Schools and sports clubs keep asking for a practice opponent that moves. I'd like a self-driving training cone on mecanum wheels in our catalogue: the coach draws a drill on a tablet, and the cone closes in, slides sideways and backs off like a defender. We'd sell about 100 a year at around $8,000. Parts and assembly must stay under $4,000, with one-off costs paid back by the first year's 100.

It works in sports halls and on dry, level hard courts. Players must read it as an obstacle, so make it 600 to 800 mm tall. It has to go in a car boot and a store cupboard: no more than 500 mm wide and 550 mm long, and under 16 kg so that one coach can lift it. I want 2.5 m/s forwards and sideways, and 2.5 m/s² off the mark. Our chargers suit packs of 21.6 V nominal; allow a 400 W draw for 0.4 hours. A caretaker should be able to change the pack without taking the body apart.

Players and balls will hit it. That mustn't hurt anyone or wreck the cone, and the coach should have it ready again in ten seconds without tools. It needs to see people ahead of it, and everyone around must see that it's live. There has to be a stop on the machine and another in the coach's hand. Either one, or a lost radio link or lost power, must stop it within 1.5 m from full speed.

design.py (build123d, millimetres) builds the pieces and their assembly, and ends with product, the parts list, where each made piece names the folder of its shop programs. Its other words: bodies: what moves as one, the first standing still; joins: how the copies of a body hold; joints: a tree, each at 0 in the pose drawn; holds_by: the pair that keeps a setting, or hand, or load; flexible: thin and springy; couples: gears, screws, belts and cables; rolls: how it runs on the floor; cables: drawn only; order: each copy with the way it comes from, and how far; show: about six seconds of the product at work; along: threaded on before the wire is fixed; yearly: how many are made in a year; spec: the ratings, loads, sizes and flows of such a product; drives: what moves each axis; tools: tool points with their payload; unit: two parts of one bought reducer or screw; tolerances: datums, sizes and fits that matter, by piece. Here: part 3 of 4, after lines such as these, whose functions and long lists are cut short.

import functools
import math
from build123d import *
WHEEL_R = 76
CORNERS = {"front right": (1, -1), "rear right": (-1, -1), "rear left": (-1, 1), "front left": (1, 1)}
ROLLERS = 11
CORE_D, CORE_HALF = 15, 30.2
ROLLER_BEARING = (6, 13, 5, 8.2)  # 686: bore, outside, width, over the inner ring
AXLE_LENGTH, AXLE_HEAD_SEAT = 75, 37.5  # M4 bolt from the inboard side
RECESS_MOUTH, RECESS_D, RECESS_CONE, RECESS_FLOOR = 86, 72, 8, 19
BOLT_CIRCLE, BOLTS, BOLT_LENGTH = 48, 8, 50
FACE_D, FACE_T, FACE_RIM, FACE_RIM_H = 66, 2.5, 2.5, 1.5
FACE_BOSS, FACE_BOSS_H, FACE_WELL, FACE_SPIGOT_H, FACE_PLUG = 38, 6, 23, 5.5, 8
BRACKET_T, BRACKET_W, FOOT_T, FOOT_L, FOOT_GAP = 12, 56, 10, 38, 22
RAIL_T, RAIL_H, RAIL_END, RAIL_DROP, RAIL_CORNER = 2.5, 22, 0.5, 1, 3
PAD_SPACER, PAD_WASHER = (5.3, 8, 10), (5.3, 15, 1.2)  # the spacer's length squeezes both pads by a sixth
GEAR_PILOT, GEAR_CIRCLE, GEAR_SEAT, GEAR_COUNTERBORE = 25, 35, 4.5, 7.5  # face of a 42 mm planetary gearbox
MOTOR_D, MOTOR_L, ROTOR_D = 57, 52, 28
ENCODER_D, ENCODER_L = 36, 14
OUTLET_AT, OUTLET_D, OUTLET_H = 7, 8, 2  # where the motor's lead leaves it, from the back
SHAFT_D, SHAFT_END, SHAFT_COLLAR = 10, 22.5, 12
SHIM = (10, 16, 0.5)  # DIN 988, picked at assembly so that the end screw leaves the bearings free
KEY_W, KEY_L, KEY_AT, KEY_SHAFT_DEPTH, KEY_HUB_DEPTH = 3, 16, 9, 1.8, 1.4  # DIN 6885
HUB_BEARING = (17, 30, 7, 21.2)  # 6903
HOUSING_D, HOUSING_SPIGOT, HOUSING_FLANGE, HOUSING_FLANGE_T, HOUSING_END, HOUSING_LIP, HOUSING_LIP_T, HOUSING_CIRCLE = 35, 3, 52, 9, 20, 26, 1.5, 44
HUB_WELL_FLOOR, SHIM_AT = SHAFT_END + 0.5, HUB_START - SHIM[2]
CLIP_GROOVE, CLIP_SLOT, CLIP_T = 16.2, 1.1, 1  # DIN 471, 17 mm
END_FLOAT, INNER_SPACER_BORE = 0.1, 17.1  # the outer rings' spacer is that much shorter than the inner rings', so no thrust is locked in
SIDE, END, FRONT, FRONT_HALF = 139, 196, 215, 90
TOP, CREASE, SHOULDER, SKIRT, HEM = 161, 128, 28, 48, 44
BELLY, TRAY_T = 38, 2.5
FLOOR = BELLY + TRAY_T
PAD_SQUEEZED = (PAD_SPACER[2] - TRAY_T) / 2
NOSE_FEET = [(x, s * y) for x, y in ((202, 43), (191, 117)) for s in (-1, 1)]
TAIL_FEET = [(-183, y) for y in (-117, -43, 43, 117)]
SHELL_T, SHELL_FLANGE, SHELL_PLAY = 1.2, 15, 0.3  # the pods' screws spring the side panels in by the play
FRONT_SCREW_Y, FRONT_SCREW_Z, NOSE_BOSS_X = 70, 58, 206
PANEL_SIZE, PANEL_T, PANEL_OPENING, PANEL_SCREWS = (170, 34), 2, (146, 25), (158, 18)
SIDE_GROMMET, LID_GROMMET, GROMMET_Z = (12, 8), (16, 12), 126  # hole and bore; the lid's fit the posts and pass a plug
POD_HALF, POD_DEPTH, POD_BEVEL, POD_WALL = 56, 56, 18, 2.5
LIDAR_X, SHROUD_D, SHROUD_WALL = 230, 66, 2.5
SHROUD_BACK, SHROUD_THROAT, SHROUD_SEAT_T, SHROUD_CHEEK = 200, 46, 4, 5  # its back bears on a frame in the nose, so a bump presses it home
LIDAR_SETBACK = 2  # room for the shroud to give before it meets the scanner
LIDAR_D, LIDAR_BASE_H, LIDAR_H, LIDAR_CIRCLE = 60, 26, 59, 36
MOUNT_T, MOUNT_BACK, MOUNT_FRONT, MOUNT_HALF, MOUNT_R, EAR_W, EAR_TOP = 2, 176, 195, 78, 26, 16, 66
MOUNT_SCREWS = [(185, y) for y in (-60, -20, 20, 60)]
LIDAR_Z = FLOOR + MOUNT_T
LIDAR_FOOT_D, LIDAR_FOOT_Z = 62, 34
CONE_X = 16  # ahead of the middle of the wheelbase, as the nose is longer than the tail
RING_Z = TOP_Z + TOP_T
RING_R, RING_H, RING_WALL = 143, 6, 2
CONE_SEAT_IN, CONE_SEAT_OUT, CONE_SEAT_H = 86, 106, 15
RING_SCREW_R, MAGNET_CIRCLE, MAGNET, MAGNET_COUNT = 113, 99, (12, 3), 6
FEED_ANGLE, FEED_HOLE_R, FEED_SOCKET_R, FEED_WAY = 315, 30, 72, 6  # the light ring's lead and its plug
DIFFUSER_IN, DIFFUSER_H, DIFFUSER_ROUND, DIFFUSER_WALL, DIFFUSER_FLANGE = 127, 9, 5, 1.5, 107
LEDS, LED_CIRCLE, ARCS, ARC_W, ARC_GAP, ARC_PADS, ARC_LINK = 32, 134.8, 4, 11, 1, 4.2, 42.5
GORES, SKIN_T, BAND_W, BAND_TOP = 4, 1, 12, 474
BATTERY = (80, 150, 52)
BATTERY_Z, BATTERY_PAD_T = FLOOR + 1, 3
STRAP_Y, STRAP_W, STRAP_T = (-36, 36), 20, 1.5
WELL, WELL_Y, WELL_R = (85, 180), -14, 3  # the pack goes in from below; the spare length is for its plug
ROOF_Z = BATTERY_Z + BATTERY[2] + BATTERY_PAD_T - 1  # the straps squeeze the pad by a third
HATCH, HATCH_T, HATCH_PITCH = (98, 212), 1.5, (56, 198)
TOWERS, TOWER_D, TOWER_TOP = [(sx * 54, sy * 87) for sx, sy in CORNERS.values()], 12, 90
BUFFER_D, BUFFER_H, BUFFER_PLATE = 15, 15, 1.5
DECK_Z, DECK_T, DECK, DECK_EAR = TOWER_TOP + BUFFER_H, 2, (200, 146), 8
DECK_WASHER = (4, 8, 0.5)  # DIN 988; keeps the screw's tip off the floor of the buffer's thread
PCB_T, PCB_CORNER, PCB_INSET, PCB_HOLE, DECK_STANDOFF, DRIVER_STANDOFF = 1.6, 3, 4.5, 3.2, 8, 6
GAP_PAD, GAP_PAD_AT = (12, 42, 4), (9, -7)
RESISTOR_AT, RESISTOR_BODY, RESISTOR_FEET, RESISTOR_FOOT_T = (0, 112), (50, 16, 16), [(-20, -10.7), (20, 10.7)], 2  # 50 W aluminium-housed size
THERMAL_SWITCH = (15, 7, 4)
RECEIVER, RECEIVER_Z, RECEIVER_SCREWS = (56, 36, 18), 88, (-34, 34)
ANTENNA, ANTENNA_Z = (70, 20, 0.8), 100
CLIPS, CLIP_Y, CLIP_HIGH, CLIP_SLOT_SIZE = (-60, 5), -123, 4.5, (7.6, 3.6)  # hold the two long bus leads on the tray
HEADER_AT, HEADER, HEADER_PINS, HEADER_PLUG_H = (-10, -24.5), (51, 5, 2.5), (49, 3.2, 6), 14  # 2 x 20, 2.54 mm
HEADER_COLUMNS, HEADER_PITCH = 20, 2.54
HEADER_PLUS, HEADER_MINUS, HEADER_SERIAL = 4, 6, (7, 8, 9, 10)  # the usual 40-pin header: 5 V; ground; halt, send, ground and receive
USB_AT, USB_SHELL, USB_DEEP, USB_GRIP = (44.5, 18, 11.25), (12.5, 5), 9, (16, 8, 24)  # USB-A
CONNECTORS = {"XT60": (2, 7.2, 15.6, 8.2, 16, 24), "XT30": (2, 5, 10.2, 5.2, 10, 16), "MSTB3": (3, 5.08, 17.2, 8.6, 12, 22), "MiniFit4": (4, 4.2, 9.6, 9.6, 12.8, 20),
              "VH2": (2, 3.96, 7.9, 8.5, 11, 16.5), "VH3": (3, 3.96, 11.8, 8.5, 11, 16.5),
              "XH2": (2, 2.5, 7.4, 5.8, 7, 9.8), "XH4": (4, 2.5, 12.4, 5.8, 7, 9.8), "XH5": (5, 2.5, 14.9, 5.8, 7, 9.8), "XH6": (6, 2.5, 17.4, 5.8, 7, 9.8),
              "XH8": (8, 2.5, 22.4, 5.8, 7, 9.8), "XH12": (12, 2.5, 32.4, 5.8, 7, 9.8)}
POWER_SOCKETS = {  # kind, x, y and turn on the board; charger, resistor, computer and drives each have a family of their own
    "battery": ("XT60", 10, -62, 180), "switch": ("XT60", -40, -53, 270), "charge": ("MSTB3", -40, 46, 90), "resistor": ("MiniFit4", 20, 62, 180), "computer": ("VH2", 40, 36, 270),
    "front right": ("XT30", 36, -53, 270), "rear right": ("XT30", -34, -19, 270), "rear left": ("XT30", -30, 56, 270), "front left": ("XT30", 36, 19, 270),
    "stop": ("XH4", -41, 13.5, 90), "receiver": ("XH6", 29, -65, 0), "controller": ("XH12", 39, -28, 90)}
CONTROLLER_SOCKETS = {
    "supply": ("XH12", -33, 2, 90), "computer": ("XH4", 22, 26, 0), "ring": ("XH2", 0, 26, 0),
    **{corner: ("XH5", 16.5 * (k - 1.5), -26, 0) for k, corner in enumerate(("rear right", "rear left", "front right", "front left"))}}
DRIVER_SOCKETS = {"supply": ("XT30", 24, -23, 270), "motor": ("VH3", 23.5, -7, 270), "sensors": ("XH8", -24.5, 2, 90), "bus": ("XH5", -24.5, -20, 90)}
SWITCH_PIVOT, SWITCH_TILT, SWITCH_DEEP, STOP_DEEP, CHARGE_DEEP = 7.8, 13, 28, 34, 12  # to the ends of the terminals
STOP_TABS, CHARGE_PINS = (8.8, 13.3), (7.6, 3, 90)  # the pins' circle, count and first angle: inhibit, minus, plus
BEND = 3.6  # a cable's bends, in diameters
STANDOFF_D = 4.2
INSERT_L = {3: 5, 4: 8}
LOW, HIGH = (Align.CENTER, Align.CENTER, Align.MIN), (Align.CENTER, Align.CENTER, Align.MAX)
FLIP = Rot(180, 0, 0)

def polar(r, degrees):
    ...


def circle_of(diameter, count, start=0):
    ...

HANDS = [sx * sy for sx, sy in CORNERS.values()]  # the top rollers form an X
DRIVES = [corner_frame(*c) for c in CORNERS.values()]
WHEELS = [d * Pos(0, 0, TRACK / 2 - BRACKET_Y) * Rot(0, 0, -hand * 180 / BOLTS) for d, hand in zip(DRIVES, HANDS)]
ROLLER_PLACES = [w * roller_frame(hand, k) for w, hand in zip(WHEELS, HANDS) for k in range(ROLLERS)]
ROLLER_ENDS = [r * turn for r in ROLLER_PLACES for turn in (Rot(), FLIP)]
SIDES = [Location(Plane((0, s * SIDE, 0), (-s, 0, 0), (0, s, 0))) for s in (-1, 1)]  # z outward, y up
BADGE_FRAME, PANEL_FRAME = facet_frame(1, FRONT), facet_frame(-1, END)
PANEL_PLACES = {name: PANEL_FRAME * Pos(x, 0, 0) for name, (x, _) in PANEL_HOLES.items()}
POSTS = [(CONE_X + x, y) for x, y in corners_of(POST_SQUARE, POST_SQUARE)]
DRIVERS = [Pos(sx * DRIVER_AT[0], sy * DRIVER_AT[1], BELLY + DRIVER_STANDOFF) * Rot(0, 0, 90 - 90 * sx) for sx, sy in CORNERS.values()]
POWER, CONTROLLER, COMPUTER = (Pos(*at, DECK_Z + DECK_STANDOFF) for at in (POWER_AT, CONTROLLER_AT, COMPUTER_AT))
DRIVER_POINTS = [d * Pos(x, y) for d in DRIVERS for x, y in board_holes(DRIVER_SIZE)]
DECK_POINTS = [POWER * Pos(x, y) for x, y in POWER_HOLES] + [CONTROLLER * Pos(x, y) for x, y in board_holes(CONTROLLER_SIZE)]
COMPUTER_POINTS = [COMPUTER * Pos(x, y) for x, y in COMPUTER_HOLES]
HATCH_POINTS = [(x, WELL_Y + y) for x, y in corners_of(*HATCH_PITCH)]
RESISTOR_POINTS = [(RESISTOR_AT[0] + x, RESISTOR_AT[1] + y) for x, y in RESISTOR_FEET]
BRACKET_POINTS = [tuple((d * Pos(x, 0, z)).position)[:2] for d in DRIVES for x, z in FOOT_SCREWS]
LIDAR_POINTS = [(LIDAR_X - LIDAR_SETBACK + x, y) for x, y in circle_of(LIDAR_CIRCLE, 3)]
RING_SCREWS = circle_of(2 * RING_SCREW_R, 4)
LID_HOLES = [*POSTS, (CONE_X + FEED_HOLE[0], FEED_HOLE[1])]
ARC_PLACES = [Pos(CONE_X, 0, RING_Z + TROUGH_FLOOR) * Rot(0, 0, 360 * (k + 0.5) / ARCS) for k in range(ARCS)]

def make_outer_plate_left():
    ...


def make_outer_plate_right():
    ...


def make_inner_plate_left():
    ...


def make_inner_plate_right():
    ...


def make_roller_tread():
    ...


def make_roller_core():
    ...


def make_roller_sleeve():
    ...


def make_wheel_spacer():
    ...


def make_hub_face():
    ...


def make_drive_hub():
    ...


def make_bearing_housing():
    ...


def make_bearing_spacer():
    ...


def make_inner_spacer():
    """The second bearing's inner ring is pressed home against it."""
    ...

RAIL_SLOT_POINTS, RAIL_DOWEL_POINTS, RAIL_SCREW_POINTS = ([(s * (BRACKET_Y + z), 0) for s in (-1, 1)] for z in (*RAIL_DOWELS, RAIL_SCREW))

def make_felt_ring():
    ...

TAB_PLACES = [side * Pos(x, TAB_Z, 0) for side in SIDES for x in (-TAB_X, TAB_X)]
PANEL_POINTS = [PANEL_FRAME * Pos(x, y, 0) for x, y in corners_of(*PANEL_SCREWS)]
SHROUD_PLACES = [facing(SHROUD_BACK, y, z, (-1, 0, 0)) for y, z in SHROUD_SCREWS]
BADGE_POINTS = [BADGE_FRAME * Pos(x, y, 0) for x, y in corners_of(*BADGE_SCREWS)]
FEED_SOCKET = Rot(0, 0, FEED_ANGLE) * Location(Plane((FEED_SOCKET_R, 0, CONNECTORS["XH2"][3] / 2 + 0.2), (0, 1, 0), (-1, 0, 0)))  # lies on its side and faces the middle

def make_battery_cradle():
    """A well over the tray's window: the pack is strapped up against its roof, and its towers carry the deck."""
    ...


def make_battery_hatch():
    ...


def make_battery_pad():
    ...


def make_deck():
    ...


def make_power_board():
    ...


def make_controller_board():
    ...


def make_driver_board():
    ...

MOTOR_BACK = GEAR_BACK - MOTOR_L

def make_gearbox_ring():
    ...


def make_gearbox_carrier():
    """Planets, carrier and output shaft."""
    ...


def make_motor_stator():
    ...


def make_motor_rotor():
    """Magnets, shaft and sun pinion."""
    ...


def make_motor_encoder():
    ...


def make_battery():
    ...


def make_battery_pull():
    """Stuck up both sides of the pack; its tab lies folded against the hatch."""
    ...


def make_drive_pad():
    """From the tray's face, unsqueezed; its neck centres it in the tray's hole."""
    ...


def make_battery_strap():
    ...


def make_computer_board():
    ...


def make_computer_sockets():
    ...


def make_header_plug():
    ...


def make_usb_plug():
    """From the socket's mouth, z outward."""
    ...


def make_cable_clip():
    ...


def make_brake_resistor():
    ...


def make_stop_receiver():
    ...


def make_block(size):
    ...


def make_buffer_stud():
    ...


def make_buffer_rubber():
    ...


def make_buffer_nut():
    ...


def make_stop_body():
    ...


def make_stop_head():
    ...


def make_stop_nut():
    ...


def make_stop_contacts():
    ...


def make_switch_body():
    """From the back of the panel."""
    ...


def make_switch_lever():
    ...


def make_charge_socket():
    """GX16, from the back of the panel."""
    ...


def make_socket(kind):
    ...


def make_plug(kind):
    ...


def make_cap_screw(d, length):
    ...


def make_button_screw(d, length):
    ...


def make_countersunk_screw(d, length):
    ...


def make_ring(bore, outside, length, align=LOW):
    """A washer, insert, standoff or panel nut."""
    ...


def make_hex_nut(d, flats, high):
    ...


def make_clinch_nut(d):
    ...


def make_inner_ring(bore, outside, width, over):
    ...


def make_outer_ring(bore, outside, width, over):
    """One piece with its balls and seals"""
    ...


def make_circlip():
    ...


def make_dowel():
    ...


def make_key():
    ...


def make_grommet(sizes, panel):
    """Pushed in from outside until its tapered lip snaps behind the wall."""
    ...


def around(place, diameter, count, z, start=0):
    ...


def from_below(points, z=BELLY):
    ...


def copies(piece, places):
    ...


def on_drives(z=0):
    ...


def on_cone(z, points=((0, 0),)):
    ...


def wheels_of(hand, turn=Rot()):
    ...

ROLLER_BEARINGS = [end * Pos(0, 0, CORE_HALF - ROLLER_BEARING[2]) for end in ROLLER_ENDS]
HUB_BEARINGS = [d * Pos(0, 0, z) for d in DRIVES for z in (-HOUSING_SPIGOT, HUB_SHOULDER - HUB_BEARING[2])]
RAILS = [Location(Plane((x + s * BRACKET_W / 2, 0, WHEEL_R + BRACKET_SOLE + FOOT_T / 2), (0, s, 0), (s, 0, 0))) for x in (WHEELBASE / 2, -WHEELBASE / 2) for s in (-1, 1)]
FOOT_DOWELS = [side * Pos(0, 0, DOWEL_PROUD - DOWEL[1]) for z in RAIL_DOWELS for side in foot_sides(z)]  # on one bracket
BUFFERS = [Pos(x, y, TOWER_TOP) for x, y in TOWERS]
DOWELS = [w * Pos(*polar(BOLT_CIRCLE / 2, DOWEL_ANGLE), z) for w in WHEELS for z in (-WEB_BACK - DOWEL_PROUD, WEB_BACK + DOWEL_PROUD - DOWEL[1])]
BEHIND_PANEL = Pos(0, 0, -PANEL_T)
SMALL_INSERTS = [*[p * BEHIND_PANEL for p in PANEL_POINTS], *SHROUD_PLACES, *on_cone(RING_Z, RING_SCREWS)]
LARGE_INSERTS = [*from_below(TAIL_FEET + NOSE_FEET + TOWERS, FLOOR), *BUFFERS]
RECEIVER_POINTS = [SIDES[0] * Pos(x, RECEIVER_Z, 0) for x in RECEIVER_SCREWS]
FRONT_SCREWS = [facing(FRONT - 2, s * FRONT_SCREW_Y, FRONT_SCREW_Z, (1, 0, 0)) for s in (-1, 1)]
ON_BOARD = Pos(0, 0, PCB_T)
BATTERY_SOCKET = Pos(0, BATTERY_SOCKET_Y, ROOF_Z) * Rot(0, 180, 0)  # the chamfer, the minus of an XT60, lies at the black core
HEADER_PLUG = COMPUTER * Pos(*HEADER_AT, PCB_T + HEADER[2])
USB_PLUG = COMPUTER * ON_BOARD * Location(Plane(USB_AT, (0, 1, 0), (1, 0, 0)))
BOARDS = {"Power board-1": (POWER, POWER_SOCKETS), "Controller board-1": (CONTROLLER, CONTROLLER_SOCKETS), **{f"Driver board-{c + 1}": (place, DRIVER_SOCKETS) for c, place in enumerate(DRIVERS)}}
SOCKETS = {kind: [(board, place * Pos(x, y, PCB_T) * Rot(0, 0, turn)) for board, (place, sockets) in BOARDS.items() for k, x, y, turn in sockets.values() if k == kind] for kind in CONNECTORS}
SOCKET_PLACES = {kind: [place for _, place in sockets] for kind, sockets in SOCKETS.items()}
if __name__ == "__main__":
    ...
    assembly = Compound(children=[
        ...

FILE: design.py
        *copies(make_drive_pad(), [Pos(x, y, FLOOR) for x, y in BRACKET_POINTS] + from_below(BRACKET_POINTS)),  # Drive pad
        *copies(make_ring(*PAD_SPACER), [Pos(x, y, BELLY - PAD_SQUEEZED) for x, y in BRACKET_POINTS]),  # Pad spacer
        *copies(make_ring(*PAD_WASHER), from_below(BRACKET_POINTS, BELLY - PAD_SQUEEZED)),  # Pad washer
        *copies(make_felt_ring(), DRIVES),  # Felt ring
        *copies(make_motor_stator(), DRIVES),  # Motor stator
        *copies(make_motor_rotor(), DRIVES),  # Motor rotor
        *copies(make_motor_encoder(), DRIVES),  # Motor encoder
        *copies(make_gearbox_ring(), DRIVES),  # Gearbox ring
        *copies(make_gearbox_carrier(), DRIVES),  # Gearbox carrier
        *copies(make_ring(*SHIM), on_drives(SHIM_AT)),  # Hub shim
        *copies(make_key(), [d * Pos(SHAFT_D / 2 - KEY_SHAFT_DEPTH, 0, KEY_AT) * Rot(0, 90, 0) for d in DRIVES]),  # Key
        *copies(make_bearing_housing(), DRIVES),  # Bearing housing
        *copies(make_outer_ring(*HUB_BEARING), HUB_BEARINGS),  # Hub bearing outer
        *copies(make_inner_ring(*HUB_BEARING), HUB_BEARINGS),  # Hub bearing inner
        *copies(make_bearing_spacer(), on_drives(HUB_BEARING[2] - HOUSING_SPIGOT + END_FLOAT)),  # Bearing spacer
        *copies(make_inner_spacer(), on_drives(HUB_BEARING[2] - HOUSING_SPIGOT)),  # Inner spacer
        *copies(make_drive_hub(), DRIVES),  # Drive hub
        *copies(make_circlip(), on_drives(-HOUSING_SPIGOT - CLIP_T)),  # Circlip
        *copies(make_ring(4.3, 12, 1), on_drives(HUB_WELL_FLOOR)),  # End washer
        *copies(make_outer_plate_left(), wheels_of(-1)),  # Outer plate left
        *copies(make_outer_plate_right(), wheels_of(1)),  # Outer plate right
        *copies(make_inner_plate_left(), wheels_of(-1, FLIP)),  # Inner plate left
        *copies(make_inner_plate_right(), wheels_of(1, FLIP)),  # Inner plate right
        *copies(make_wheel_spacer(), WHEELS),  # Wheel spacer
        *copies(make_dowel(), DOWELS),  # Wheel dowel
        *copies(make_hub_face(), [w * Pos(0, 0, RECESS_FLOOR) for w in WHEELS]),  # Hub face

        *copies(make_roller_tread(), ROLLER_PLACES),  # Roller tread
        *copies(make_roller_core(), ROLLER_PLACES),  # Roller core
        *copies(make_roller_sleeve(), ROLLER_ENDS),  # Roller sleeve
        *copies(make_outer_ring(*ROLLER_BEARING), ROLLER_BEARINGS),  # Roller bearing outer
        *copies(make_inner_ring(*ROLLER_BEARING), ROLLER_BEARINGS),  # Roller bearing inner
        Pos(0, 0, FLOOR) * make_battery_cradle(),  # Battery cradle-1
        Pos(0, 0, ROOF_Z - BATTERY_PAD_T) * make_battery_pad(),  # Battery pad-1
        Pos(0, 0, BATTERY_Z) * make_battery(),  # Battery-1
        Pos(0, 0, BATTERY_Z) * make_battery_pull(),  # Battery pull-1
        *copies(make_battery_strap(), [Pos(0, y, 0) for y in STRAP_Y]),  # Battery strap
        BATTERY_SOCKET * make_socket("XT60"),  # Battery socket-1
        BATTERY_SOCKET * make_plug("XT60"),  # Battery plug-1
        Pos(0, WELL_Y, BELLY - HATCH_T) * make_battery_hatch(),  # Battery hatch-1
        *copies(make_buffer_stud(), BUFFERS),  # Buffer stud
        *copies(make_buffer_rubber(), BUFFERS),  # Buffer rubber
        *copies(make_buffer_nut(), BUFFERS),  # Buffer nut
        Pos(0, 0, DECK_Z) * make_deck(),  # Deck-1
        POWER * make_power_board(),  # Power board-1
        CONTROLLER * make_controller_board(),  # Controller board-1
        *copies(make_driver_board(), DRIVERS),  # Driver board
        *copies(make_block(GAP_PAD), [d * Pos(*GAP_PAD_AT, TRAY_T - DRIVER_STANDOFF) for d in DRIVERS]),  # Thermal pad
        *copies(make_socket("XT60"), SOCKET_PLACES["XT60"]),  # XT60 socket
        *copies(make_plug("XT60"), SOCKET_PLACES["XT60"]),  # XT60 plug
        *copies(make_socket("XT30"), SOCKET_PLACES["XT30"]),  # XT30 socket
        *copies(make_plug("XT30"), SOCKET_PLACES["XT30"]),  # XT30 plug
        *copies(make_socket("MSTB3"), SOCKET_PLACES["MSTB3"]),  # MSTB3 socket
        *copies(make_plug("MSTB3"), SOCKET_PLACES["MSTB3"]),  # MSTB3 plug
        *copies(make_socket("MiniFit4"), SOCKET_PLACES["MiniFit4"]),  # MiniFit4 socket
        *copies(make_plug("MiniFit4"), SOCKET_PLACES["MiniFit4"]),  # MiniFit4 plug
        *copies(make_socket("VH2"), SOCKET_PLACES["VH2"]),  # VH2 socket
        *copies(make_plug("VH2"), SOCKET_PLACES["VH2"]),  # VH2 plug
        *copies(make_socket("VH3"), SOCKET_PLACES["VH3"]),  # VH3 socket
        *copies(make_plug("VH3"), SOCKET_PLACES["VH3"]),  # VH3 plug
        *copies(make_socket("XH2"), SOCKET_PLACES["XH2"]),  # XH2 socket
        *copies(make_plug("XH2"), SOCKET_PLACES["XH2"]),  # XH2 plug
        *copies(make_socket("XH4"), SOCKET_PLACES["XH4"]),  # XH4 socket
        *copies(make_plug("XH4"), SOCKET_PLACES["XH4"]),  # XH4 plug
        *copies(make_socket("XH5"), SOCKET_PLACES["XH5"]),  # XH5 socket
        *copies(make_plug("XH5"), SOCKET_PLACES["XH5"]),  # XH5 plug
        *copies(make_socket("XH6"), SOCKET_PLACES["XH6"]),  # XH6 socket
        *copies(make_plug("XH6"), SOCKET_PLACES["XH6"]),  # XH6 plug
        *copies(make_socket("XH8"), SOCKET_PLACES["XH8"]),  # XH8 socket
        *copies(make_plug("XH8"), SOCKET_PLACES["XH8"]),  # XH8 plug
        *copies(make_socket("XH12"), SOCKET_PLACES["XH12"]),  # XH12 socket
        *copies(make_plug("XH12"), SOCKET_PLACES["XH12"]),  # XH12 plug
        COMPUTER * make_computer_board(),  # Computer board-1
        COMPUTER * make_computer_sockets(),  # Computer sockets-1
        HEADER_PLUG * make_header_plug(),  # Header plug-1
        USB_PLUG * make_usb_plug(),  # Lidar plug-1
        *copies(make_cable_clip(), [Pos(x, CLIP_Y, FLOOR) for x in CLIPS]),  # Cable clip
        Pos(*RESISTOR_AT, FLOOR) * make_brake_resistor(),  # Brake resistor-1
        SIDES[0] * Pos(0, RECEIVER_Z, 0) * make_stop_receiver(),  # Stop receiver-1
        SIDES[1] * Pos(0, ANTENNA_Z, POD_DEPTH - POD_WALL) * FLIP * make_block(ANTENNA),  # Antenna-1
        PANEL_PLACES["stop"] * make_stop_body(),  # Stop button body-1
        PANEL_PLACES["stop"] * make_stop_head(),  # Stop button head-1
        PANEL_PLACES["stop"] * make_stop_contacts(),  # Stop button contacts-1
        PANEL_PLACES["stop"] * make_stop_nut(),  # Stop button nut-1
        PANEL_PLACES["switch"] * BEHIND_PANEL * make_switch_body(),  # Main switch body-1
        PANEL_PLACES["switch"] * BEHIND_PANEL * make_switch_lever(),  # Main switch lever-1
        PANEL_PLACES["switch"] * make_hex_nut(12, 14, 2.5),  # Main switch nut-1
        PANEL_PLACES["charge"] * BEHIND_PANEL * make_charge_socket(),  # Charge socket-1
        PANEL_PLACES["charge"] * make_hex_nut(16, 18, 2),  # Charge socket nut-1
        *copies(make_grommet(SIDE_GROMMET, TRAY_T), [side * Pos(0, GROMMET_Z, 0) for side in SIDES]),  # Side grommet
        *copies(make_grommet(LID_GROMMET, SHELL_T), [Pos(x, y, TOP) for x, y in LID_HOLES]),  # Lid grommet
        *copies(make_cap_screw(4, AXLE_LENGTH), [r * FLIP * Pos(0, 0, AXLE_HEAD_SEAT) for r in ROLLER_PLACES]),  # Roller axle
        *copies(make_cap_screw(4, BOLT_LENGTH), [p for w in WHEELS for p in around(w, BOLT_CIRCLE, BOLTS, RECESS_FLOOR + FACE_T)]),  # Wheel bolt
        *copies(make_button_screw(FACE_PLUG, 8), [w * Pos(0, 0, RECESS_FLOOR + FACE_T) for w in WHEELS]),  # Hub plug
        *copies(make_cap_screw(4, 12), on_drives(HUB_WELL_FLOOR + 1)),  # End screw
        *copies(make_cap_screw(4, 12), [p for d in DRIVES for p in around(d, GEAR_CIRCLE, 4, GEAR_SEAT - BRACKET_T)]),  # Gearbox screw
        *copies(make_cap_screw(4, 16), [p for d in DRIVES for p in around(d, HOUSING_CIRCLE, 4, HOUSING_FLANGE_T, 45)]),  # Housing screw
        *copies(make_button_screw(5, 20), from_below(BRACKET_POINTS, BELLY - PAD_SQUEEZED - PAD_WASHER[2])),  # Pad screw
        *copies(make_button_screw(4, 10), [rail * Pos(x, y, RAIL_T) for rail in RAILS for x, y in RAIL_SCREW_POINTS]),  # Rail screw
        *copies(make_button_screw(5, 12), from_below(POSTS)),  # Belly screw M5
        *copies(make_button_screw(4, 10), from_below(TAIL_FEET + NOSE_FEET + TOWERS)),  # Belly screw M4
        *copies(make_button_screw(4, 8), from_below(MOUNT_SCREWS)),  # Lidar bracket screw
        *copies(make_button_screw(3, 12), from_below(LIDAR_POINTS, LIDAR_FOOT_Z + 2.5)),  # Lidar screw
        *copies(make_button_screw(3, 12), FRONT_SCREWS),  # Front screw
        *copies(make_button_screw(3, 10), [t * Pos(0, 0, POD_WALL) for t in TAB_PLACES]),  # Pod screw
        *copies(make_button_screw(3, 10), [s * Pos(0, 0, SHROUD_SEAT_T) for s in SHROUD_PLACES]),  # Shroud screw
        *copies(make_button_screw(4, 8), from_below(HATCH_POINTS, BELLY - HATCH_T)),  # Hatch screw
        *copies(make_button_screw(3, 8), PANEL_POINTS + [p * Pos(0, 0, 2) for p in RECEIVER_POINTS]),  # Panel screw
        *copies(make_button_screw(3, 8), [Pos(x, y, FLOOR + RESISTOR_FOOT_T) for x, y in RESISTOR_POINTS]),  # Resistor screw
        *copies(make_cap_screw(1.6, 4), [p * Pos(0, 0, -1.6) for p in BADGE_POINTS]),  # Badge screw
        *copies(make_countersunk_screw(5, 20), [Pos(x, y, RING_Z - 0.1) for x, y in POSTS]),  # Plate screw
        *copies(make_button_screw(3, 12), on_cone(RING_Z + RING_H + DIFFUSER_WALL, RING_SCREWS)),  # Ring screw
        *copies(make_ring(*DECK_WASHER), [Pos(x, y, DECK_Z + DECK_T) for x, y in TOWERS]),  # Deck washer
        *copies(make_button_screw(4, 6), [Pos(x, y, DECK_Z + DECK_T + DECK_WASHER[2]) for x, y in TOWERS]),  # Deck screw
        *copies(make_cap_screw(3, 6), [p * ON_BOARD for p in DRIVER_POINTS + DECK_POINTS]),  # Board screw
        *copies(make_cap_screw(2.5, 6), [p * ON_BOARD for p in COMPUTER_POINTS]),  # Computer screw
        *copies(make_ring(3, STANDOFF_D, DRIVER_STANDOFF), [p * Pos(0, 0, -DRIVER_STANDOFF) for p in DRIVER_POINTS]),  # Driver standoff
        *copies(make_ring(3, STANDOFF_D, DECK_STANDOFF), [p * Pos(0, 0, -DECK_STANDOFF) for p in DECK_POINTS]),  # Deck standoff
        *copies(make_ring(2.5, STANDOFF_D, DECK_STANDOFF), [p * Pos(0, 0, -DECK_STANDOFF) for p in COMPUTER_POINTS]),  # Computer standoff
        *copies(make_clinch_nut(4), [Pos(x, y, LIDAR_Z) for x, y in MOUNT_SCREWS] + [Pos(x, y, FLOOR) for x, y in HATCH_POINTS]),  # Press nut M4
        *copies(make_clinch_nut(3), [s * Pos(0, 0, NOSE_BOSS_X - MOUNT_T - FRONT + 2) * FLIP for s in FRONT_SCREWS] + [p * Pos(0, 0, -TRAY_T) * FLIP for p in RECEIVER_POINTS]
                + [t * Pos(0, 0, -TRAY_T - SHELL_PLAY - SHELL_T) * FLIP for t in TAB_PLACES] + from_below(RESISTOR_POINTS)),  # Press nut M3
        *copies(make_ring(3, 4, INSERT_L[3], HIGH), SMALL_INSERTS),  # Insert M3
        *copies(make_ring(4, 5, INSERT_L[4], HIGH), LARGE_INSERTS),  # Insert M4
    ])


def named(piece, count, group=0, skip=0):
    """The names of a run of copies."""
    return [f"{piece}-{skip + group * count + k + 1}" for k in range(count)]


def spot(place, *offset):
    return [round(v, 3) for v in (place * Pos(*offset) if offset else place).position]


def way(place, direction=(0, 0, 1)):
    return [round(v, 5) for v in (place * Pos(*direction)).position - place.position]


def put(names, direction=None, travel=30, **more):
    step = {"put": [names] if isinstance(names, str) else names, **more}
    return step if direction is None else {**step, "from": list(direction), "travel": travel}


def group(name, *steps):
    return {"group": name, "steps": list(steps)}


def made(name, material, finish, **more):
    return {name: {"folder": name.lower().replace(" ", "_"), "material": material, "finish": finish, **more}}


def unit(bought, **parts):
    """A bought unit: each part's name, material, finish, grams and threads."""
    return {name.replace("_", " "): {"bought": bought, "material": p[0], "finish": p[1], "grams": p[2], **({"threads": p[3]} if len(p) > 3 else {})} for name, p in parts.items()}


def threads(d, pitch, points, start, end, male=False):
    return [{"male": male, "d": d, "pitch": pitch, "from": [x, y, start], "to": [x, y, end]} for x, y in points]


UP, DOWN, AHEAD, ASTERN, AXIS = (0, 0, 1), (0, 0, -1), (1, 0, 0), (-1, 0, 0), [(0, 0)]
GREY, YELLOW, ALLOY, DARK_ALLOY = "#756c6b paint", "#e3b70f", "#7b7170 paint", "#675f5e paint"
PAINTED_SCREWS = ("Roller axle", "Wheel bolt", "Hub plug", "Pod screw", "Front screw", "Badge screw")
WHEEL_NAMES = [f"{corner} wheel" for corner in CORNERS]
PLATES = [[f"{side} plate {'right' if hand > 0 else 'left'}-{c // 2 + 1}" for side in ("Inner", "Outer")] for c, hand in enumerate(HANDS)]
GEARMOTOR = ["Gearbox ring", "Gearbox carrier", "Motor stator", "Motor rotor", "Motor encoder"]
STANDARD = {
    "Roller axle": f"ISO4762 M4x{AXLE_LENGTH}", "Wheel bolt": f"ISO4762 M4x{BOLT_LENGTH}", "End screw": "ISO4762 M4x12", "Gearbox screw": "ISO4762 M4x12", "Housing screw": "ISO4762 M4x16",
    "Board screw": "ISO4762 M3x6", "Computer screw": "ISO4762 M2.5x6", "Badge screw": "ISO4762 M1.6x4", "Hub plug": "ISO7380 M8x8", "Belly screw M5": "ISO7380 M5x12",
    "Belly screw M4": "ISO7380 M4x10", "Lidar bracket screw": "ISO7380 M4x8", "Lidar screw": "ISO7380 M3x12", "Front screw": "ISO7380 M3x12", "Pod screw": "ISO7380 M3x10",
    "Pad screw": "ISO7380 M5x20", "Wheel dowel": "ISO2338 3x8", "Rail dowel": "ISO2338 3x8", "Rail screw": "ISO7380 M4x10",
    "Shroud screw": "ISO7380 M3x10", "Hatch screw": "ISO7380 M4x8", "Panel screw": "ISO7380 M3x8", "Resistor screw": "ISO7380 M3x8", "Ring screw": "ISO7380 M3x12", "Deck screw": "ISO7380 M4x6",
    "Plate screw": "ISO10642 M5x20", "Driver standoff": "STANDOFF M3x6", "Deck standoff": "STANDOFF M3x8", "Computer standoff": "STANDOFF M2.5x8",
    "Press nut M4": "CLINCH M4", "Press nut M3": "CLINCH M3", "Insert M3": "INSERT M3x5", "Insert M4": "INSERT M4x8", "Magnet": "MAGNET 12x3",
    "Hub bearing outer": "BEARING 6903", "Hub bearing inner": "BEARING 6903", "Roller bearing outer": "BEARING 686", "Roller bearing inner": "BEARING 686",
}


def connectors(part, *boards):
    """The sockets or plugs on these boards."""
    return [f"{kind} {part}-{n + 1}" for kind, sockets in SOCKETS.items() for n, (board, _) in enumerate(sockets) if board in boards]


def roller_steps(n):
    """Roller n is built aside, laid in between the lobes and bolted from the inboard side."""
    place, steps = ROLLER_PLACES[n], []
    for end, outer, inner, sleeve in zip(ROLLER_ENDS[2 * n:], *(named(p, 2, n) for p in ("Roller bearing outer", "Roller bearing inner", "Roller sleeve"))):
        steps += [put([outer, inner], way(end), 8), put(sleeve, way(end), 35)]
    # The tread is moulded on its core, not slid on
    return [group(f"roller {n + 1}", put(f"Roller core-{n + 1}"), put(f"Roller tread-{n + 1}", way(place), 2 * CORE_HALF), *steps),
            put(f"@roller {n + 1}", way(place, AHEAD), 30), put(f"Roller axle-{n + 1}", way(place, DOWN), AXLE_LENGTH + 5)]


def drive_steps(c):
    out, inward, n = way(DRIVES[c]), way(DRIVES[c], DOWN), c + 1
    dowels = [put(name, way(DRIVES[c] * place), 8) for name, place in zip(named("Rail dowel", len(FOOT_DOWELS), c), FOOT_DOWELS)]
    return [group(f"drive {n}", put(f"Drive bracket-{n}"), *dowels, put([f"{part}-{n}" for part in GEARMOTOR], inward, 40), put(named("Gearbox screw", 4, c), out, 22),
                  put(f"Hub shim-{n}", out, 32), put(f"Key-{n}", way(DRIVES[c], AHEAD), 6), put(f"Felt ring-{n}", out, 30)),
            put(named("Drive pad", 2, c), UP, 5), put(named("Drive pad", 2, 4 + c), DOWN, 5), put(f"@drive {n}", path=[[*[24 * v for v in inward]], [0, 0, 130]]),
            put(named("Pad spacer", 2, c), DOWN, 12), put(named("Pad washer", 2, c), DOWN, 5), put(named("Pad screw", 2, c), DOWN, 22)]


def rail_steps(k):
    """A rail is lowered beside the motors and pushed onto its dowels; the pads' screws are tightened after it."""
    out = way(RAILS[k])
    return [put(f"Axle rail-{k + 1}", path=[[6 * v for v in out], [0, 0, 130]]), put(named("Rail screw", 2, k), out, 12)]


def hub_steps(c):
    """The housing goes over the hub first; each bearing is then pressed by its inner ring while its outer ring slides."""
    out, inward, n = way(DRIVES[c]), way(DRIVES[c], DOWN), c + 1
    near, far = zip(named("Hub bearing outer", 2, c), named("Hub bearing inner", 2, c))
    return [group(f"hub {n}", put(f"Drive hub-{n}"), put(f"Bearing housing-{n}", inward, 28), put(list(far), inward, 28), put([f"Bearing spacer-{n}", f"Inner spacer-{n}"], inward, 20),
                  put(list(near), inward, 12), put(f"Circlip-{n}", inward, 5)),
            put(f"@hub {n}", out, 35), put(named("Housing screw", 4, c), out, 40), put(f"End washer-{n}", out, 12), put(f"End screw-{n}", out, 24)]


def wheel_steps(c):
    """The plates can ease apart on their dowels and spigots as each roller is laid in; the wheel bolts draw them home."""
    out, inward, n = way(DRIVES[c]), way(DRIVES[c], DOWN), c + 1
    return [group(f"wheel {n}", put(f"Wheel spacer-{n}"), put(f"Wheel dowel-{2 * n - 1}", inward, 8), put(f"Wheel dowel-{2 * n}", out, 8), put(PLATES[c][0], inward, 10), put(PLATES[c][1], out, 10),
                  *[s for k in range(ROLLERS) for s in roller_steps(c * ROLLERS + k)]),
            put(f"@wheel {n}", out, 30), put(f"Hub face-{n}", out, 22), put(named("Wheel bolt", BOLTS, c), out, 65), put(f"Hub plug-{n}", out, 22)]


def lead(d, colour, *corners):
    """A cable that runs straight from corner to corner and rounds each."""
    points = [Vector(c) for c in corners]
    ways = [(b - a).normalized() for a, b in zip(points, points[1:])]
    through = [(points[0], ways[0])]
    for corner, before, after in zip(points[1:], ways, ways[1:]):
        cut = BEND * d * math.tan(math.radians(before.get_angle(after)) / 2)
        through += [(corner - before * cut, before), (corner + after * cut, after)]
    through.append((points[-1], ways[-1]))
    return [{"d": d, "finish": f"{colour} rubber", "through": [["chassis", [round(v, 2) for v in p], [round(v, 4) for v in w]] for p, w in through]}]


def pair(d, apart, *corners):
    """A red and a black core side by side."""
    return [c for side, colour in ((-0.5, "red"), (0.5, "black")) for c in lead(d, colour, *[Vector(p) + Vector(apart) * side for p in corners])]


def plug(board, name, pin=None):
    """Where the cable leaves that plug, or a core one of its pins."""
    place, sockets = BOARDS[board]
    kind, x, y, turn = sockets[name]
    ways, pitch, *_, high = CONNECTORS[kind]
    along = pitch * (pin - (ways + 1) / 2) if pin else 0
    return (place * Pos(x, y, PCB_T + high) * Pos(*polar(along, turn))).position


def header_pins(*pins):
    """Where the lead to these pins leaves the computer's plug; pin 1 lies away from the USB sockets, and the even row at the board's edge."""
    places = [((pin - 1) // 2 - (HEADER_COLUMNS - 1) / 2, pin % 2 - 0.5) for pin in pins]
    return spot(HEADER_PLUG, *[HEADER_PITCH * sum(steps) / len(pins) for steps in zip(*places)], HEADER_PLUG_H)


def level(z, *points):
    return [(*tuple(p)[:2], z) for p in points]


def over(start, z, end, *between):
    """Up from one end, across at that height and down to the other."""
    return [start, *level(z, start, *between, end), end]


def from_panel(name, deep, z, x=0, y=0):
    """From a terminal behind the rear panel, along its axis down to that height."""
    tip, inward = Vector(spot(PANEL_PLACES[name], x, y, -deep)), Vector(way(PANEL_FRAME, DOWN))
    return [tip, tip + inward * ((z - tip.Z) / inward.Z)]


POWER_PLUG = {name: plug("Power board-1", name) for name in POWER_SOCKETS}
CONTROL_PLUG = {name: plug("Controller board-1", name) for name in CONTROLLER_SOCKETS}
DRIVER_PLUG = {corner: {name: plug(f"Driver board-{c + 1}", name) for name in DRIVER_SOCKETS} for c, corner in enumerate(CORNERS)}
CLIPPED = FLOOR + CLIP_HIGH
BUS_WAYS = {  # over the deck's right edge, then under it to each driver
    "front right": [(72, -98, 137), (72, -98, 78)], "front left": [(83, -90, 137), (83, -90, 94), (83, -5, 94)],
    "rear right": [(28, CLIP_Y + 1.8, 137), (28, CLIP_Y + 1.8, CLIPPED), (-87, CLIP_Y + 1.8, CLIPPED), (-87, -70, 86)],
    "rear left": [(42, CLIP_Y - 1.8, 137), (42, CLIP_Y - 1.8, CLIPPED), (-94, CLIP_Y - 1.8, CLIPPED), (-94, -70, 96), (-94, 15, 96)]}


def drive_cables(corner, place, driver):
    """The supply runs from pin to like pin, minus at the chamfer; the rear drivers are turned round, so there the red core crosses over the black."""
    plugs, (sx, sy), bus = DRIVER_PLUG[corner], CORNERS[corner], BUS_WAYS[corner]
    outlet, encoder = spot(place, 0, MOTOR_D / 2 + OUTLET_H, MOTOR_BACK + OUTLET_AT), spot(place, sx * sy * ENCODER_D / 2, 0, MOTOR_BACK - 3)
    cores = zip(("red", "black"), (2, 1), (147, 147) if sx > 0 else (144, 141))
    return [*[c for colour, pin, z in cores for c in lead(2.4, colour, *over(plug("Power board-1", corner, pin), z, plug(driver, "supply", pin)))],
            *lead(4.4, "black", *over(outlet, 124, plugs["motor"])),
            *lead(4, "grey", encoder, *level(WHEEL_R, (sx * 88, encoder[1]), plugs["sensors"]), plugs["sensors"]),
            *lead(3.2, "purple", CONTROL_PLUG[corner], *level(bus[0][2], CONTROL_PLUG[corner]), *bus, *level(bus[-1][2], plugs["bus"]), plugs["bus"])]


def ring_cables(side, colour):
    """One core from the controller up through shell and plate to the ring's plug, one from its socket under the carrier to one arc, and a link from each arc to the next."""
    radial = lambda r, z, aside=1.25: spot(Pos(CONE_X, 0, RING_Z) * Rot(0, 0, FEED_ANGLE), r, side * aside, z)
    start, middle, pads, below = CONTROL_PLUG["ring"] + (1.25 * side, 0, 0), FEED_SOCKET.position.Z, ARC_PADS / 2, 136 + 0.8 * side
    link = lambda arc, angle: Vector(spot(arc, *polar(LED_CIRCLE - side * pads, angle), PCB_T))
    return [*lead(1.2, colour, start, *level(below, start, radial(FEED_HOLE_R, 0)), radial(FEED_HOLE_R, middle), radial(FEED_SOCKET_R - CONNECTORS["XH2"][5], middle)),
            *lead(1.2, colour, radial(FEED_SOCKET_R, middle), radial(CONE_SEAT_IN - 8, middle), radial(CONE_SEAT_IN + 6, 1.3), radial(LED_CIRCLE, 1.3, pads)),
            *[c for a, b in zip(ARC_PLACES, ARC_PLACES[1:]) for c in lead(1, colour, *over(link(a, ARC_LINK), RING_Z + RING_H + 2.5, link(b, -ARC_LINK)))]]


def stop_cables(side):
    """One channel of the stop circuit, out to its own contact of the button and back."""
    cores = [(tab, POWER_PLUG["stop"] + (0, -2.5 * side + 1.25 * tab, 0), 113 + 2 * tab) for tab in (-1, 1)]
    return [c for tab, end, z in cores for c in lead(1.4, "yellow" if side > 0 else "orange", *from_panel("stop", STOP_DEEP, z, side * STOP_TABS[0] / 2, tab * STOP_TABS[1] / 2),
                                                     (-120, end.Y, z), *level(134, (-108, end.Y), end), end)]


def charge_cable(k, colour):
    """Minus, inhibit or plus, from left to right; the charger's plug bridges inhibit to minus."""
    end = POWER_PLUG["charge"] + (0, (1 - k) * CONNECTORS["MSTB3"][1], 0)
    pin = circle_of(*CHARGE_PINS)[(1, 0, 2)[k]]
    return lead(2, colour, *from_panel("charge", PANEL_T + CHARGE_DEEP, 127, *pin), (-140, end.Y, 127), *level(144.5, (-120, end.Y), end), end)


def resistor_cables(side):
    """A core to one end of the resistor, and one to its thermal switch."""
    start, sense = (POWER_PLUG["resistor"] + (2.1 * side, row, 0) for row in (-2.75, 2.75))
    x, y, z = side * (RESISTOR_BODY[0] / 2 + 10), RESISTOR_AT[1], FLOOR + RESISTOR_BODY[2] / 2
    return [*lead(2.4, "white", start, *level(144.5, start, (start.X, y)), (start.X, y, 105), (x + 14 * side, y, 75), (x + 14 * side, y, z), (x, y, z)),
            *lead(1.4, "yellow", sense, *level(140.5, sense, (2 * side, y - 10)), (2 * side, y - 10, 84), (2 * side, y, 70), (2 * side, y, FLOOR + RESISTOR_BODY[2] + THERMAL_SWITCH[2]))]


USB_END = spot(USB_PLUG, 0, 0, USB_GRIP[2] + 3)
PACK_PLUG, PACK_LEAD_Z = spot(BATTERY_SOCKET, 0, 0, CONNECTORS["XT60"][5]), 52
RECEIVER_FACE, ANTENNA_FACE = -SIDE - RECEIVER[2], SIDE + POD_DEPTH - POD_WALL - ANTENNA[2]

# Rails
#   battery, 21.6 V (25.2 full), 45 A: XT60 in its well, XT60 on the power board, 30 A fuse, main switch, then the power board; the charging socket feeds it through a diode and a 5 A fuse
#   motor rail, 21.6 V, 10 A rated and 24 A peak: through a soft-start switch (4 A for 12 ms), the 30 A relay, which closes before it, and an ideal diode; a 10 A fuse for each drive and for the resistor.
#       Nothing flows back, so the motors can't keep the converters up when switch, fuse or pack opens; a clamp, on at 28.6 V and off at 26.3, chops up to 300 W of braking into the 2.2 ohm resistor, about 20 W over a drill
#   12 V, 1.5 A, and 5.1 V, 5 A: step-down converters behind a 4 A fuse and a diode against reversal; 12 V for the stop circuit, relay, stop receiver and light ring, 5.1 V for computer, lidar and controller
#   each driver makes its own 12 V, for its gates and its brake relay, with a step-down converter from the motor rail, and 5 and 3.3 V from that
# Loads, each with its cable
#   wheel motors, 3 A rated and 7.4 A peak: a driver board each; red and black 1 mm2 from the power board, black three-core to the motor; they brake electrically
#   Hall sensors, encoders and winding thermistors, 5 V: grey eight-core to their driver; the purple bus lead brings it CAN, its address and its release
#   stop button and wireless stop: two channels, each through a contact of its own in both (yellow and orange cores to the button, yellow six-core to the receiver). A, which also passes the
#       resistor's thermal switch, feeds the relay, and B the soft-start switch; either takes the drivers' release away by wire. The controller blanks each for 0.2 ms in turn, ten times a second,
#       and stops if one stays live or the two disagree; it starts again only when told to
#   brakes: unreleased or without power, each driver's own relay shorts its motor through three pairs of 1.2 ohm resistors, 0.6 ohm a phase, with no fuse in the way: about 3.2 N m at 2.5 m/s, falling with the speed.
#       By estimate the robot stops from 2.5 m/s within 1.13 m at 16 kg, as its grip allows, and the motors stay shorted
#   charger: its plug bridges the socket's third pin (white core) to minus, which shuts off both stop channels by wire, with or without mains
#   lidar, 2 W: USB to the computer; it sees the front half only, so the robot runs at 0.5 m/s at most onto floor that it hasn't just scanned
#   antenna: coaxial lead to the computer; computer, 3 A: red and black from the power board, serial lead to the controller
#   light ring, 240 mA: a red and a black core from the controller's switch to a plug under the cone, and on from arc to arc
CABLES = [
    *pair(4.2, (7.2, 0, 0), (0, -BATTERY[1] / 2, PACK_LEAD_Z), *level(PACK_LEAD_Z, PACK_PLUG), PACK_PLUG),
    *pair(4.2, (7.2, 0, 0), *over(spot(BATTERY_SOCKET), 154.5, POWER_PLUG["battery"])),
    *pair(4.2, (0, 7.2, 0), *from_panel("switch", PANEL_T + SWITCH_DEEP, 116), (-122, -53, 116), (-122, -53, 154.5), *level(154.5, POWER_PLUG["switch"]), POWER_PLUG["switch"]),
    *[c for k, colour in enumerate(("black", "white", "red")) for c in charge_cable(k, colour)],
    *stop_cables(-1), *stop_cables(1),
    *lead(3.8, "yellow", (0, RECEIVER_FACE, 96), (0, -175, 96), (0, -175, GROMMET_Z), (0, -118, GROMMET_Z), *level(140, (-10, -98), POWER_PLUG["receiver"]), POWER_PLUG["receiver"]),
    *resistor_cables(-1), *resistor_cables(1),
    *[c for corner, place, driver in zip(CORNERS, DRIVES, named("Driver board", 4)) for c in drive_cables(corner, place, driver)],
    *[c for y in (-7.5, 7.5) for c in lead(3.8, "grey", *over(POWER_PLUG["controller"] + (0, y, 0), 139, CONTROL_PLUG["supply"] + (0, y, 0)))],
    *lead(2.4, "red", *over(plug("Power board-1", "computer", 1), 140.5, header_pins(HEADER_PLUS))),
    *lead(2.4, "black", *over(plug("Power board-1", "computer", 2), 143.5, header_pins(HEADER_MINUS))),
    *lead(3, "blue", *over(CONTROL_PLUG["computer"], 142.5, header_pins(*HEADER_SERIAL))),
    *lead(3.5, "black", (LIDAR_X - LIDAR_SETBACK - LIDAR_D / 2, 0, 55), (180, 0, 55), *level(USB_END[2], (180, 0), (180, USB_END[1])), USB_END),
    *lead(1.4, "black", (0, ANTENNA_FACE, ANTENNA_Z), (0, 178, ANTENNA_Z), (0, 178, 68), (0, 155, 68), *level(GROMMET_Z, (0, 155), (0, 90), (22, 62)), (22, 62, DECK_Z + DECK_STANDOFF + PCB_T)),
    *ring_cables(-1, "red"), *ring_cables(1, "black"),
]

PANEL_OUT, PANEL_IN, BADGE_OUT = way(PANEL_FRAME), way(PANEL_FRAME, DOWN), way(BADGE_FRAME)
LEVER_IN = way(PANEL_FRAME * Rot(0, -SWITCH_TILT, 0), DOWN)
RIGHT, LEFT = (way(side) for side in SIDES)

product = {
    "name": "Self-driving training cone on mecanum wheels",
    "yearly": 100,
    "pieces": {
        **made("Tray", "aluminium 5052-H32", GREY), **made("Shell", "aluminium 5052-H32", GREY), **made("Nose", "PA12", GREY), **made("Tail", "PA12", GREY), **made("Side pod", "PA12", GREY),
        **made("Badge", "aluminium 6061-T6", "#8a8281 paint"), **made("Rear panel", "aluminium 5052-H32", GREY),
        **made("Tail gasket", "foam", "black foam"), **made("Nose gasket", "foam", "black foam"),
        **made("Lidar bracket", "structural steel S355", "zinc steel"), **made("Lidar shroud", "PA12", GREY), **made("Lidar foot", "PA12", "#242223 plastic"),
        **made("Plate post", "aluminium 6061-T6", "black paint"), **made("Top plate", "HDPE", f"{YELLOW} plastic"),
        **made("Ring carrier", "PA12", "#34322f plastic"), **made("Ring diffuser", "PC", "pale green clear"), **made("LED board", "FR4", "green"),
        **made("Cone collar", "PA12", f"{YELLOW} paint"), **made("Cone core", "foam", "#d8d4c4 foam"), **made("Seat ring", "steel DC01", "zinc steel"),
        **made("Cone skin", "fabric", f"{YELLOW} leather"), **made("Seam tape", "fabric", f"{YELLOW} leather"), **made("Cone cap", "fabric", f"{YELLOW} leather"),
        **made("Drive bracket", "aluminium 6061-T6", "aluminium"), **made("Axle rail", "aluminium 5052-H32", "aluminium"),
        **made("Inner spacer", "aluminium 6061-T6", "aluminium"), **made("Felt ring", "felt", "dark grey felt"),
        **made("Bearing housing", "aluminium 6061-T6", "aluminium"), **made("Bearing spacer", "aluminium 6061-T6", "aluminium"), **made("Drive hub", "aluminium 7075-T6", "aluminium"),
        **made("Outer plate left", "aluminium A356", ALLOY), **made("Outer plate right", "aluminium A356", ALLOY),
        **made("Inner plate left", "aluminium A356", ALLOY), **made("Inner plate right", "aluminium A356", ALLOY),
        **made("Wheel spacer", "aluminium 6061-T6", "black paint"), **made("Hub face", "aluminium 6061-T6", DARK_ALLOY),
        **made("Roller tread", "TPU", "#3a3434 rubber"), **made("Roller core", "aluminium 6061-T6", "aluminium"), **made("Roller sleeve", "aluminium 7075-T6", "aluminium"),
        **made("Battery cradle", "PA12", "black plastic"), **made("Battery pad", "foam", "black foam"), **made("Battery hatch", "aluminium 5052-H32", GREY),
        **made("Deck", "aluminium 5052-H32", "aluminium"),
        **made("Power board", "FR4", "green"), **made("Controller board", "FR4", "green"), **made("Driver board", "FR4", "green"),
        **unit("brushless gear motor 57 mm, 24 V 100 W 3000 rpm, planetary gearbox 7:1, Hall sensors, winding thermistor and 1000-line encoder",
               Gearbox_ring=("steel and aluminium", "steel", 140, threads(4, 0.7, circle_of(GEAR_CIRCLE, 4), -BRACKET_T, -BRACKET_T - 9)),
               Gearbox_carrier=("steel", "steel", 70, threads(4, 0.7, AXIS, SHAFT_END, SHAFT_END - 12)),
               Motor_stator=("aluminium, laminated steel and copper", "black paint", 280), Motor_rotor=("steel with neodymium magnets", "nickel", 90), Motor_encoder=("pa6", "dark grey plastic", 15)),
        **unit("scanning lidar 60 mm with brushless motor, 12 m, 10 Hz, USB 5 V 2 W", Lidar_base=("aluminium", "black plastic", 95, threads(3, 0.5, circle_of(LIDAR_CIRCLE, 3), 0, 8)),
               Lidar_window=("pc", "#0b0b0d plastic", 17), Lidar_head=("pc", "dark grey plastic", 38)),
        **unit("lithium-ion battery pack 6S2P 21700, 21.6 V 9 Ah 194 Wh, 45 A, with protection board, thermistor and webbing pull tab",
               Battery=("lithium-ion cells in a case", "#24508f plastic", 1050), Battery_pull=("fabric", "red fabric", 3)),
        **unit("hook-and-loop strap 20 x 350", Battery_strap=("fabric", "black fabric", 7)),
        **unit("single-board computer 85 x 56, 5 V 3 A, Wi-Fi with aerial socket, USB, heat sink", Computer_board=("FR4", "green", 22), Computer_sockets=("steel and aluminium", "aluminium", 42)),
        **unit("aluminium-housed resistor 2.2 ohm 50 W with thermal switch, opening at 100 C", Brake_resistor=("aluminium", "gold anodised aluminium", 34)),
        **unit("wireless stop receiver 868 MHz, 12 V 0.5 W, two channels, screw terminals, both contacts open within 0.1 s of a stop or lost link", Stop_receiver=("abs", "black plastic", 40)),
        **unit("adhesive Wi-Fi antenna 70 x 20 with coaxial lead", Antenna=("FR4", "black plastic", 4)),
        **unit("thermal gap pad 12 x 42 x 4, 3 W/mK", Thermal_pad=("silicone", "#8fa7c4 rubber", 5)),
        **unit("rubber buffer mount 15 x 15 M4, stud 10 mm and tapped hole", Buffer_stud=("zinc steel", "zinc steel", 2.9, threads(4, 0.7, AXIS, 0, -10, True)),
               Buffer_rubber=("rubber", "black rubber", 2.4), Buffer_nut=("zinc steel", "zinc steel", 2.3, threads(4, 0.7, AXIS, BUFFER_H, BUFFER_H - 4))),
        **unit("emergency stop button 16 mm, 30 mm head, twist release, 2 NC", Stop_button_body=("pa6", "yellow plastic", 5, threads(16, 1, AXIS, -9.5, -0.5, True)),
               Stop_button_head=("pa6", "red plastic", 6), Stop_button_contacts=("pa6", "grey plastic", 5), Stop_button_nut=("pa6", "grey plastic", 1.5, threads(16, 1, AXIS, -5.9, -PANEL_T))),
        **unit("heavy-duty toggle switch M12, short bat, on-off, SPST, 50 A 24 V DC", Main_switch_body=("thermoset plastic and brass", "black plastic", 24, threads(12, 1, AXIS, 0.5, 12, True)),
               Main_switch_lever=("brass", "chrome", 4.5), Main_switch_nut=("brass", "nickel", 1.2, threads(12, 1, AXIS, 0, 2.5))),
        **unit("charging socket GX16, 3 pins, 7 A, with its nut", Charge_socket=("zinc alloy, nickel plated", "nickel", 12, threads(16, 1, AXIS, 0, 11.5, True)),
               Charge_socket_nut=("brass", "nickel", 1.4, threads(16, 1, AXIS, 0, 2))),
        **{f"{kind} {part}": {"bought": f"keyed connector {kind}, {CONNECTORS[kind][0]} ways, {amps} A, board socket and plug", "material": "pa6", "finish": f"{colour} plastic", "grams": grams}
           for kind, amps, colour, grams in (("XT60", 45, "yellow", 3.5), ("XT30", 15, "yellow", 1), ("MSTB3", 12, "green", 3), ("MiniFit4", 13, "white", 1.5), ("VH2", 10, "white", 0.7),
                                             ("VH3", 10, "white", 1), ("XH2", 3, "white", 0.2), ("XH4", 3, "white", 0.4), ("XH5", 3, "white", 0.5), ("XH6", 3, "white", 0.6),
                                             ("XH8", 3, "white", 0.7), ("XH12", 3, "white", 1))
           for part in ("socket", "plug")},
        **unit("keyed connector XT60, 2 ways, 45 A, with solder cups", Battery_socket=("pa6", "yellow plastic", 3.5), Battery_plug=("pa6", "yellow plastic", 3.5)),
        **unit("keyed connector XH2, 2 ways, 3 A, wire to wire", Ring_socket=("pa6", "white plastic", 0.3), Ring_plug=("pa6", "white plastic", 0.2)),
        **unit("crimp housing 2 x 20, 2.54 mm, 3 A a pin, keyed by a blocked way", Header_plug=("pa6", "black plastic", 4)),
        **unit("USB plug, USB-A, moulded on the lidar's lead, 2 A", Lidar_plug=("pvc and steel", "black plastic", 5)),
        **unit("adhesive cable clip 14 x 14, for two 3 mm leads", Cable_clip=("pa6", "black plastic", 0.6)),
        **{name: {"bought": f"push-in cable grommet, hole {hole}, bore {bore}, for a wall of {wall} mm", "material": "rubber", "finish": "black rubber", "grams": 1, "flexible": True}
           for name, (hole, bore), wall in (("Side grommet", SIDE_GROMMET, TRAY_T), ("Lid grommet", LID_GROMMET, SHELL_T))},
        **unit("shim ring 10 x 16 x 0.5, steel, DIN 988", Hub_shim=("steel", "steel", 0.48)), **unit("shim ring 4 x 8 x 0.5, steel, DIN 988", Deck_washer=("steel", "steel", 0.15)),
        **unit("round spacer M5 x 10, bore 5.3, outside 8, steel", Pad_spacer=("steel", "zinc steel", 2.2)),
        **unit("anti-vibration collar bush 15 x 4.5, neck 10, bore 8, rubber NR 40 Shore A", Drive_pad=("rubber", "black rubber", 0.65)),
        **unit("large or penny washer ISO7093 M5, 15 x 1.2, zinc steel", Pad_washer=("zinc steel", "zinc steel", 1.45)),
        **unit("parallel key DIN6885 A 3 x 3 x 16, steel C45", Key=("steel C45", "bright steel", 1.1)),
        **unit("large or penny washer ISO7093 M4, 12 x 1, zinc steel", End_washer=("zinc steel", "zinc steel", 0.8)),
        "Circlip": {"bought": "shaft circlip DIN 471 17 x 1, groove 16.2 x 1.1", "material": "spring steel", "finish": "blackened spring steel", "grams": 0.8, "flexible": True},
        "Green LED": {"bought": "LED 5", "finish": "#6dff8f"},
        **{name: {"bought": size, **({"material": "steel", "finish": DARK_ALLOY} if name in PAINTED_SCREWS else {})} for name, size in STANDARD.items()},
    },
    "bodies": {
        "chassis": ["Tray-1"],
        **{wheel: [*PLATES[c], *[f"{p}-{c + 1}" for p in ("Wheel spacer", "Hub face", "Hub plug", "Drive hub", "Inner spacer", "Circlip", "Hub shim", "Key", "End washer", "End screw", "Gearbox carrier")],
                   *named("Hub bearing inner", 2, c), *named("Wheel dowel", 2, c), *named("Wheel bolt", BOLTS, c), *named("Roller axle", ROLLERS, c),
                   *named("Roller sleeve", 2 * ROLLERS, c), *named("Roller bearing inner", 2 * ROLLERS, c)] for c, wheel in enumerate(WHEEL_NAMES)},
        **{f"{corner} rotor": [f"Motor rotor-{c + 1}"] for c, corner in enumerate(CORNERS)},
        **{f"roller {n + 1}": [f"Roller tread-{n + 1}", f"Roller core-{n + 1}", *named("Roller bearing outer", 2, n)] for n in range(len(ROLLER_PLACES))},
        "scanner": ["Lidar head-1"], "stop button": ["Stop button head-1"], "main switch": ["Main switch lever-1"],
    },
    "joins": [
        *[[f"Roller tread-{n + 1}", f"Roller core-{n + 1}", "overmould"] for n in range(len(ROLLER_PLACES))],
        *[[f"Roller bearing outer-{n + 1}", f"Roller core-{n // 2 + 1}", "press"] for n in range(len(ROLLER_ENDS))],
        *[[f"Hub bearing inner-{n + 1}", f"Drive hub-{n // 2 + 1}", "press"] for n in range(len(HUB_BEARINGS))],
        *[[f"Wheel dowel-{n + 1}", f"Wheel spacer-{n // 2 + 1}", "press"] for n in range(len(DOWELS))],
        *[[dowel, f"Drive bracket-{c + 1}", "press"] for c in range(4) for dowel in named("Rail dowel", len(FOOT_DOWELS), c)],
        *[[f"Circlip-{n}", f"Drive hub-{n}", "snap"] for n in range(1, 5)],
        *[[f"Felt ring-{n}", f"Drive bracket-{n}", "glue"] for n in range(1, 5)],
        *[[copy, "Tray-1", "press"] for copy in named("Driver standoff", 16) + named("Press nut M3", 2, 1) + named("Press nut M3", 2, 4) + named("Press nut M4", 4, 1)],
        *[[copy, "Deck-1", "press"] for copy in named("Deck standoff", len(DECK_POINTS)) + named("Computer standoff", 4)],
        *[[copy, "Lidar bracket-1", "press"] for copy in named("Press nut M4", 4) + named("Press nut M3", 2)], *[[copy, "Shell-1", "press"] for copy in named("Press nut M3", 4, 1)],
        # The knurled inserts are melted in, not pressed cold
        *[[copy, host, "press"] for k, host in enumerate(["Tail-1", "Lidar shroud-1", "Top plate-1"]) for copy in named("Insert M3", 4, k)],
        *[[copy, host, "press"] for k, host in enumerate(["Tail-1", "Nose-1", "Battery cradle-1", "Battery cradle-1"]) for copy in named("Insert M4", 4, k)],
        *[[copy, "Tray-1", "glue"] for copy in ["Tail gasket-1", *named("Nose gasket", 2), *named("Thermal pad", 4), *named("Cable clip", 2)]],
        *[[copy, "Tray-1", "snap"] for copy in named("Side grommet", 2)], *[[copy, "Shell-1", "snap"] for copy in named("Lid grommet", 5)],
        *[[socket, board, "solder"] for board in BOARDS for socket in connectors("socket", board)], ["Computer sockets-1", "Computer board-1", "solder"],
        ["Battery pull-1", "Battery-1", "glue"], ["Battery pad-1", "Battery cradle-1", "glue"], ["Battery socket-1", "Battery cradle-1", "glue"], ["Antenna-1", "Side pod-2", "glue"],
        ["Header plug-1", "Computer sockets-1", "press"], ["Lidar plug-1", "Computer sockets-1", "press"],  # held by their contact springs
        # The straps close by hook and loop under the pack
        *[[strap, held, "tie"] for strap in named("Battery strap", 2) for held in ("Battery-1", "Battery cradle-1")],
        *[[led, f"LED board-{k + 1}", "solder"] for k in range(ARCS) for led in named("Green LED", LEDS // ARCS, k)],
        *[[copy, "Ring carrier-1", "glue"] for copy in [*named("LED board", ARCS), "Seat ring-1", "Ring socket-1"]],  # the boards on peelable tape, the rest in epoxy
        *[[copy, "Cone collar-1", "glue"] for copy in ["Cone core-1", *named("Magnet", MAGNET_COUNT)]], *[[gore, "Cone core-1", "glue"] for gore in named("Cone skin", GORES)],
        *[[f"Seam tape-{k + 1}", f"Cone skin-{(k - before) % GORES + 1}", "sew"] for k in range(GORES) for before in (0, 1)], *[["Cone cap-1", gore, "sew"] for gore in named("Cone skin", GORES)],
        *[[magnet, "Seat ring-1", "magnet"] for magnet in named("Magnet", MAGNET_COUNT)],
    ],
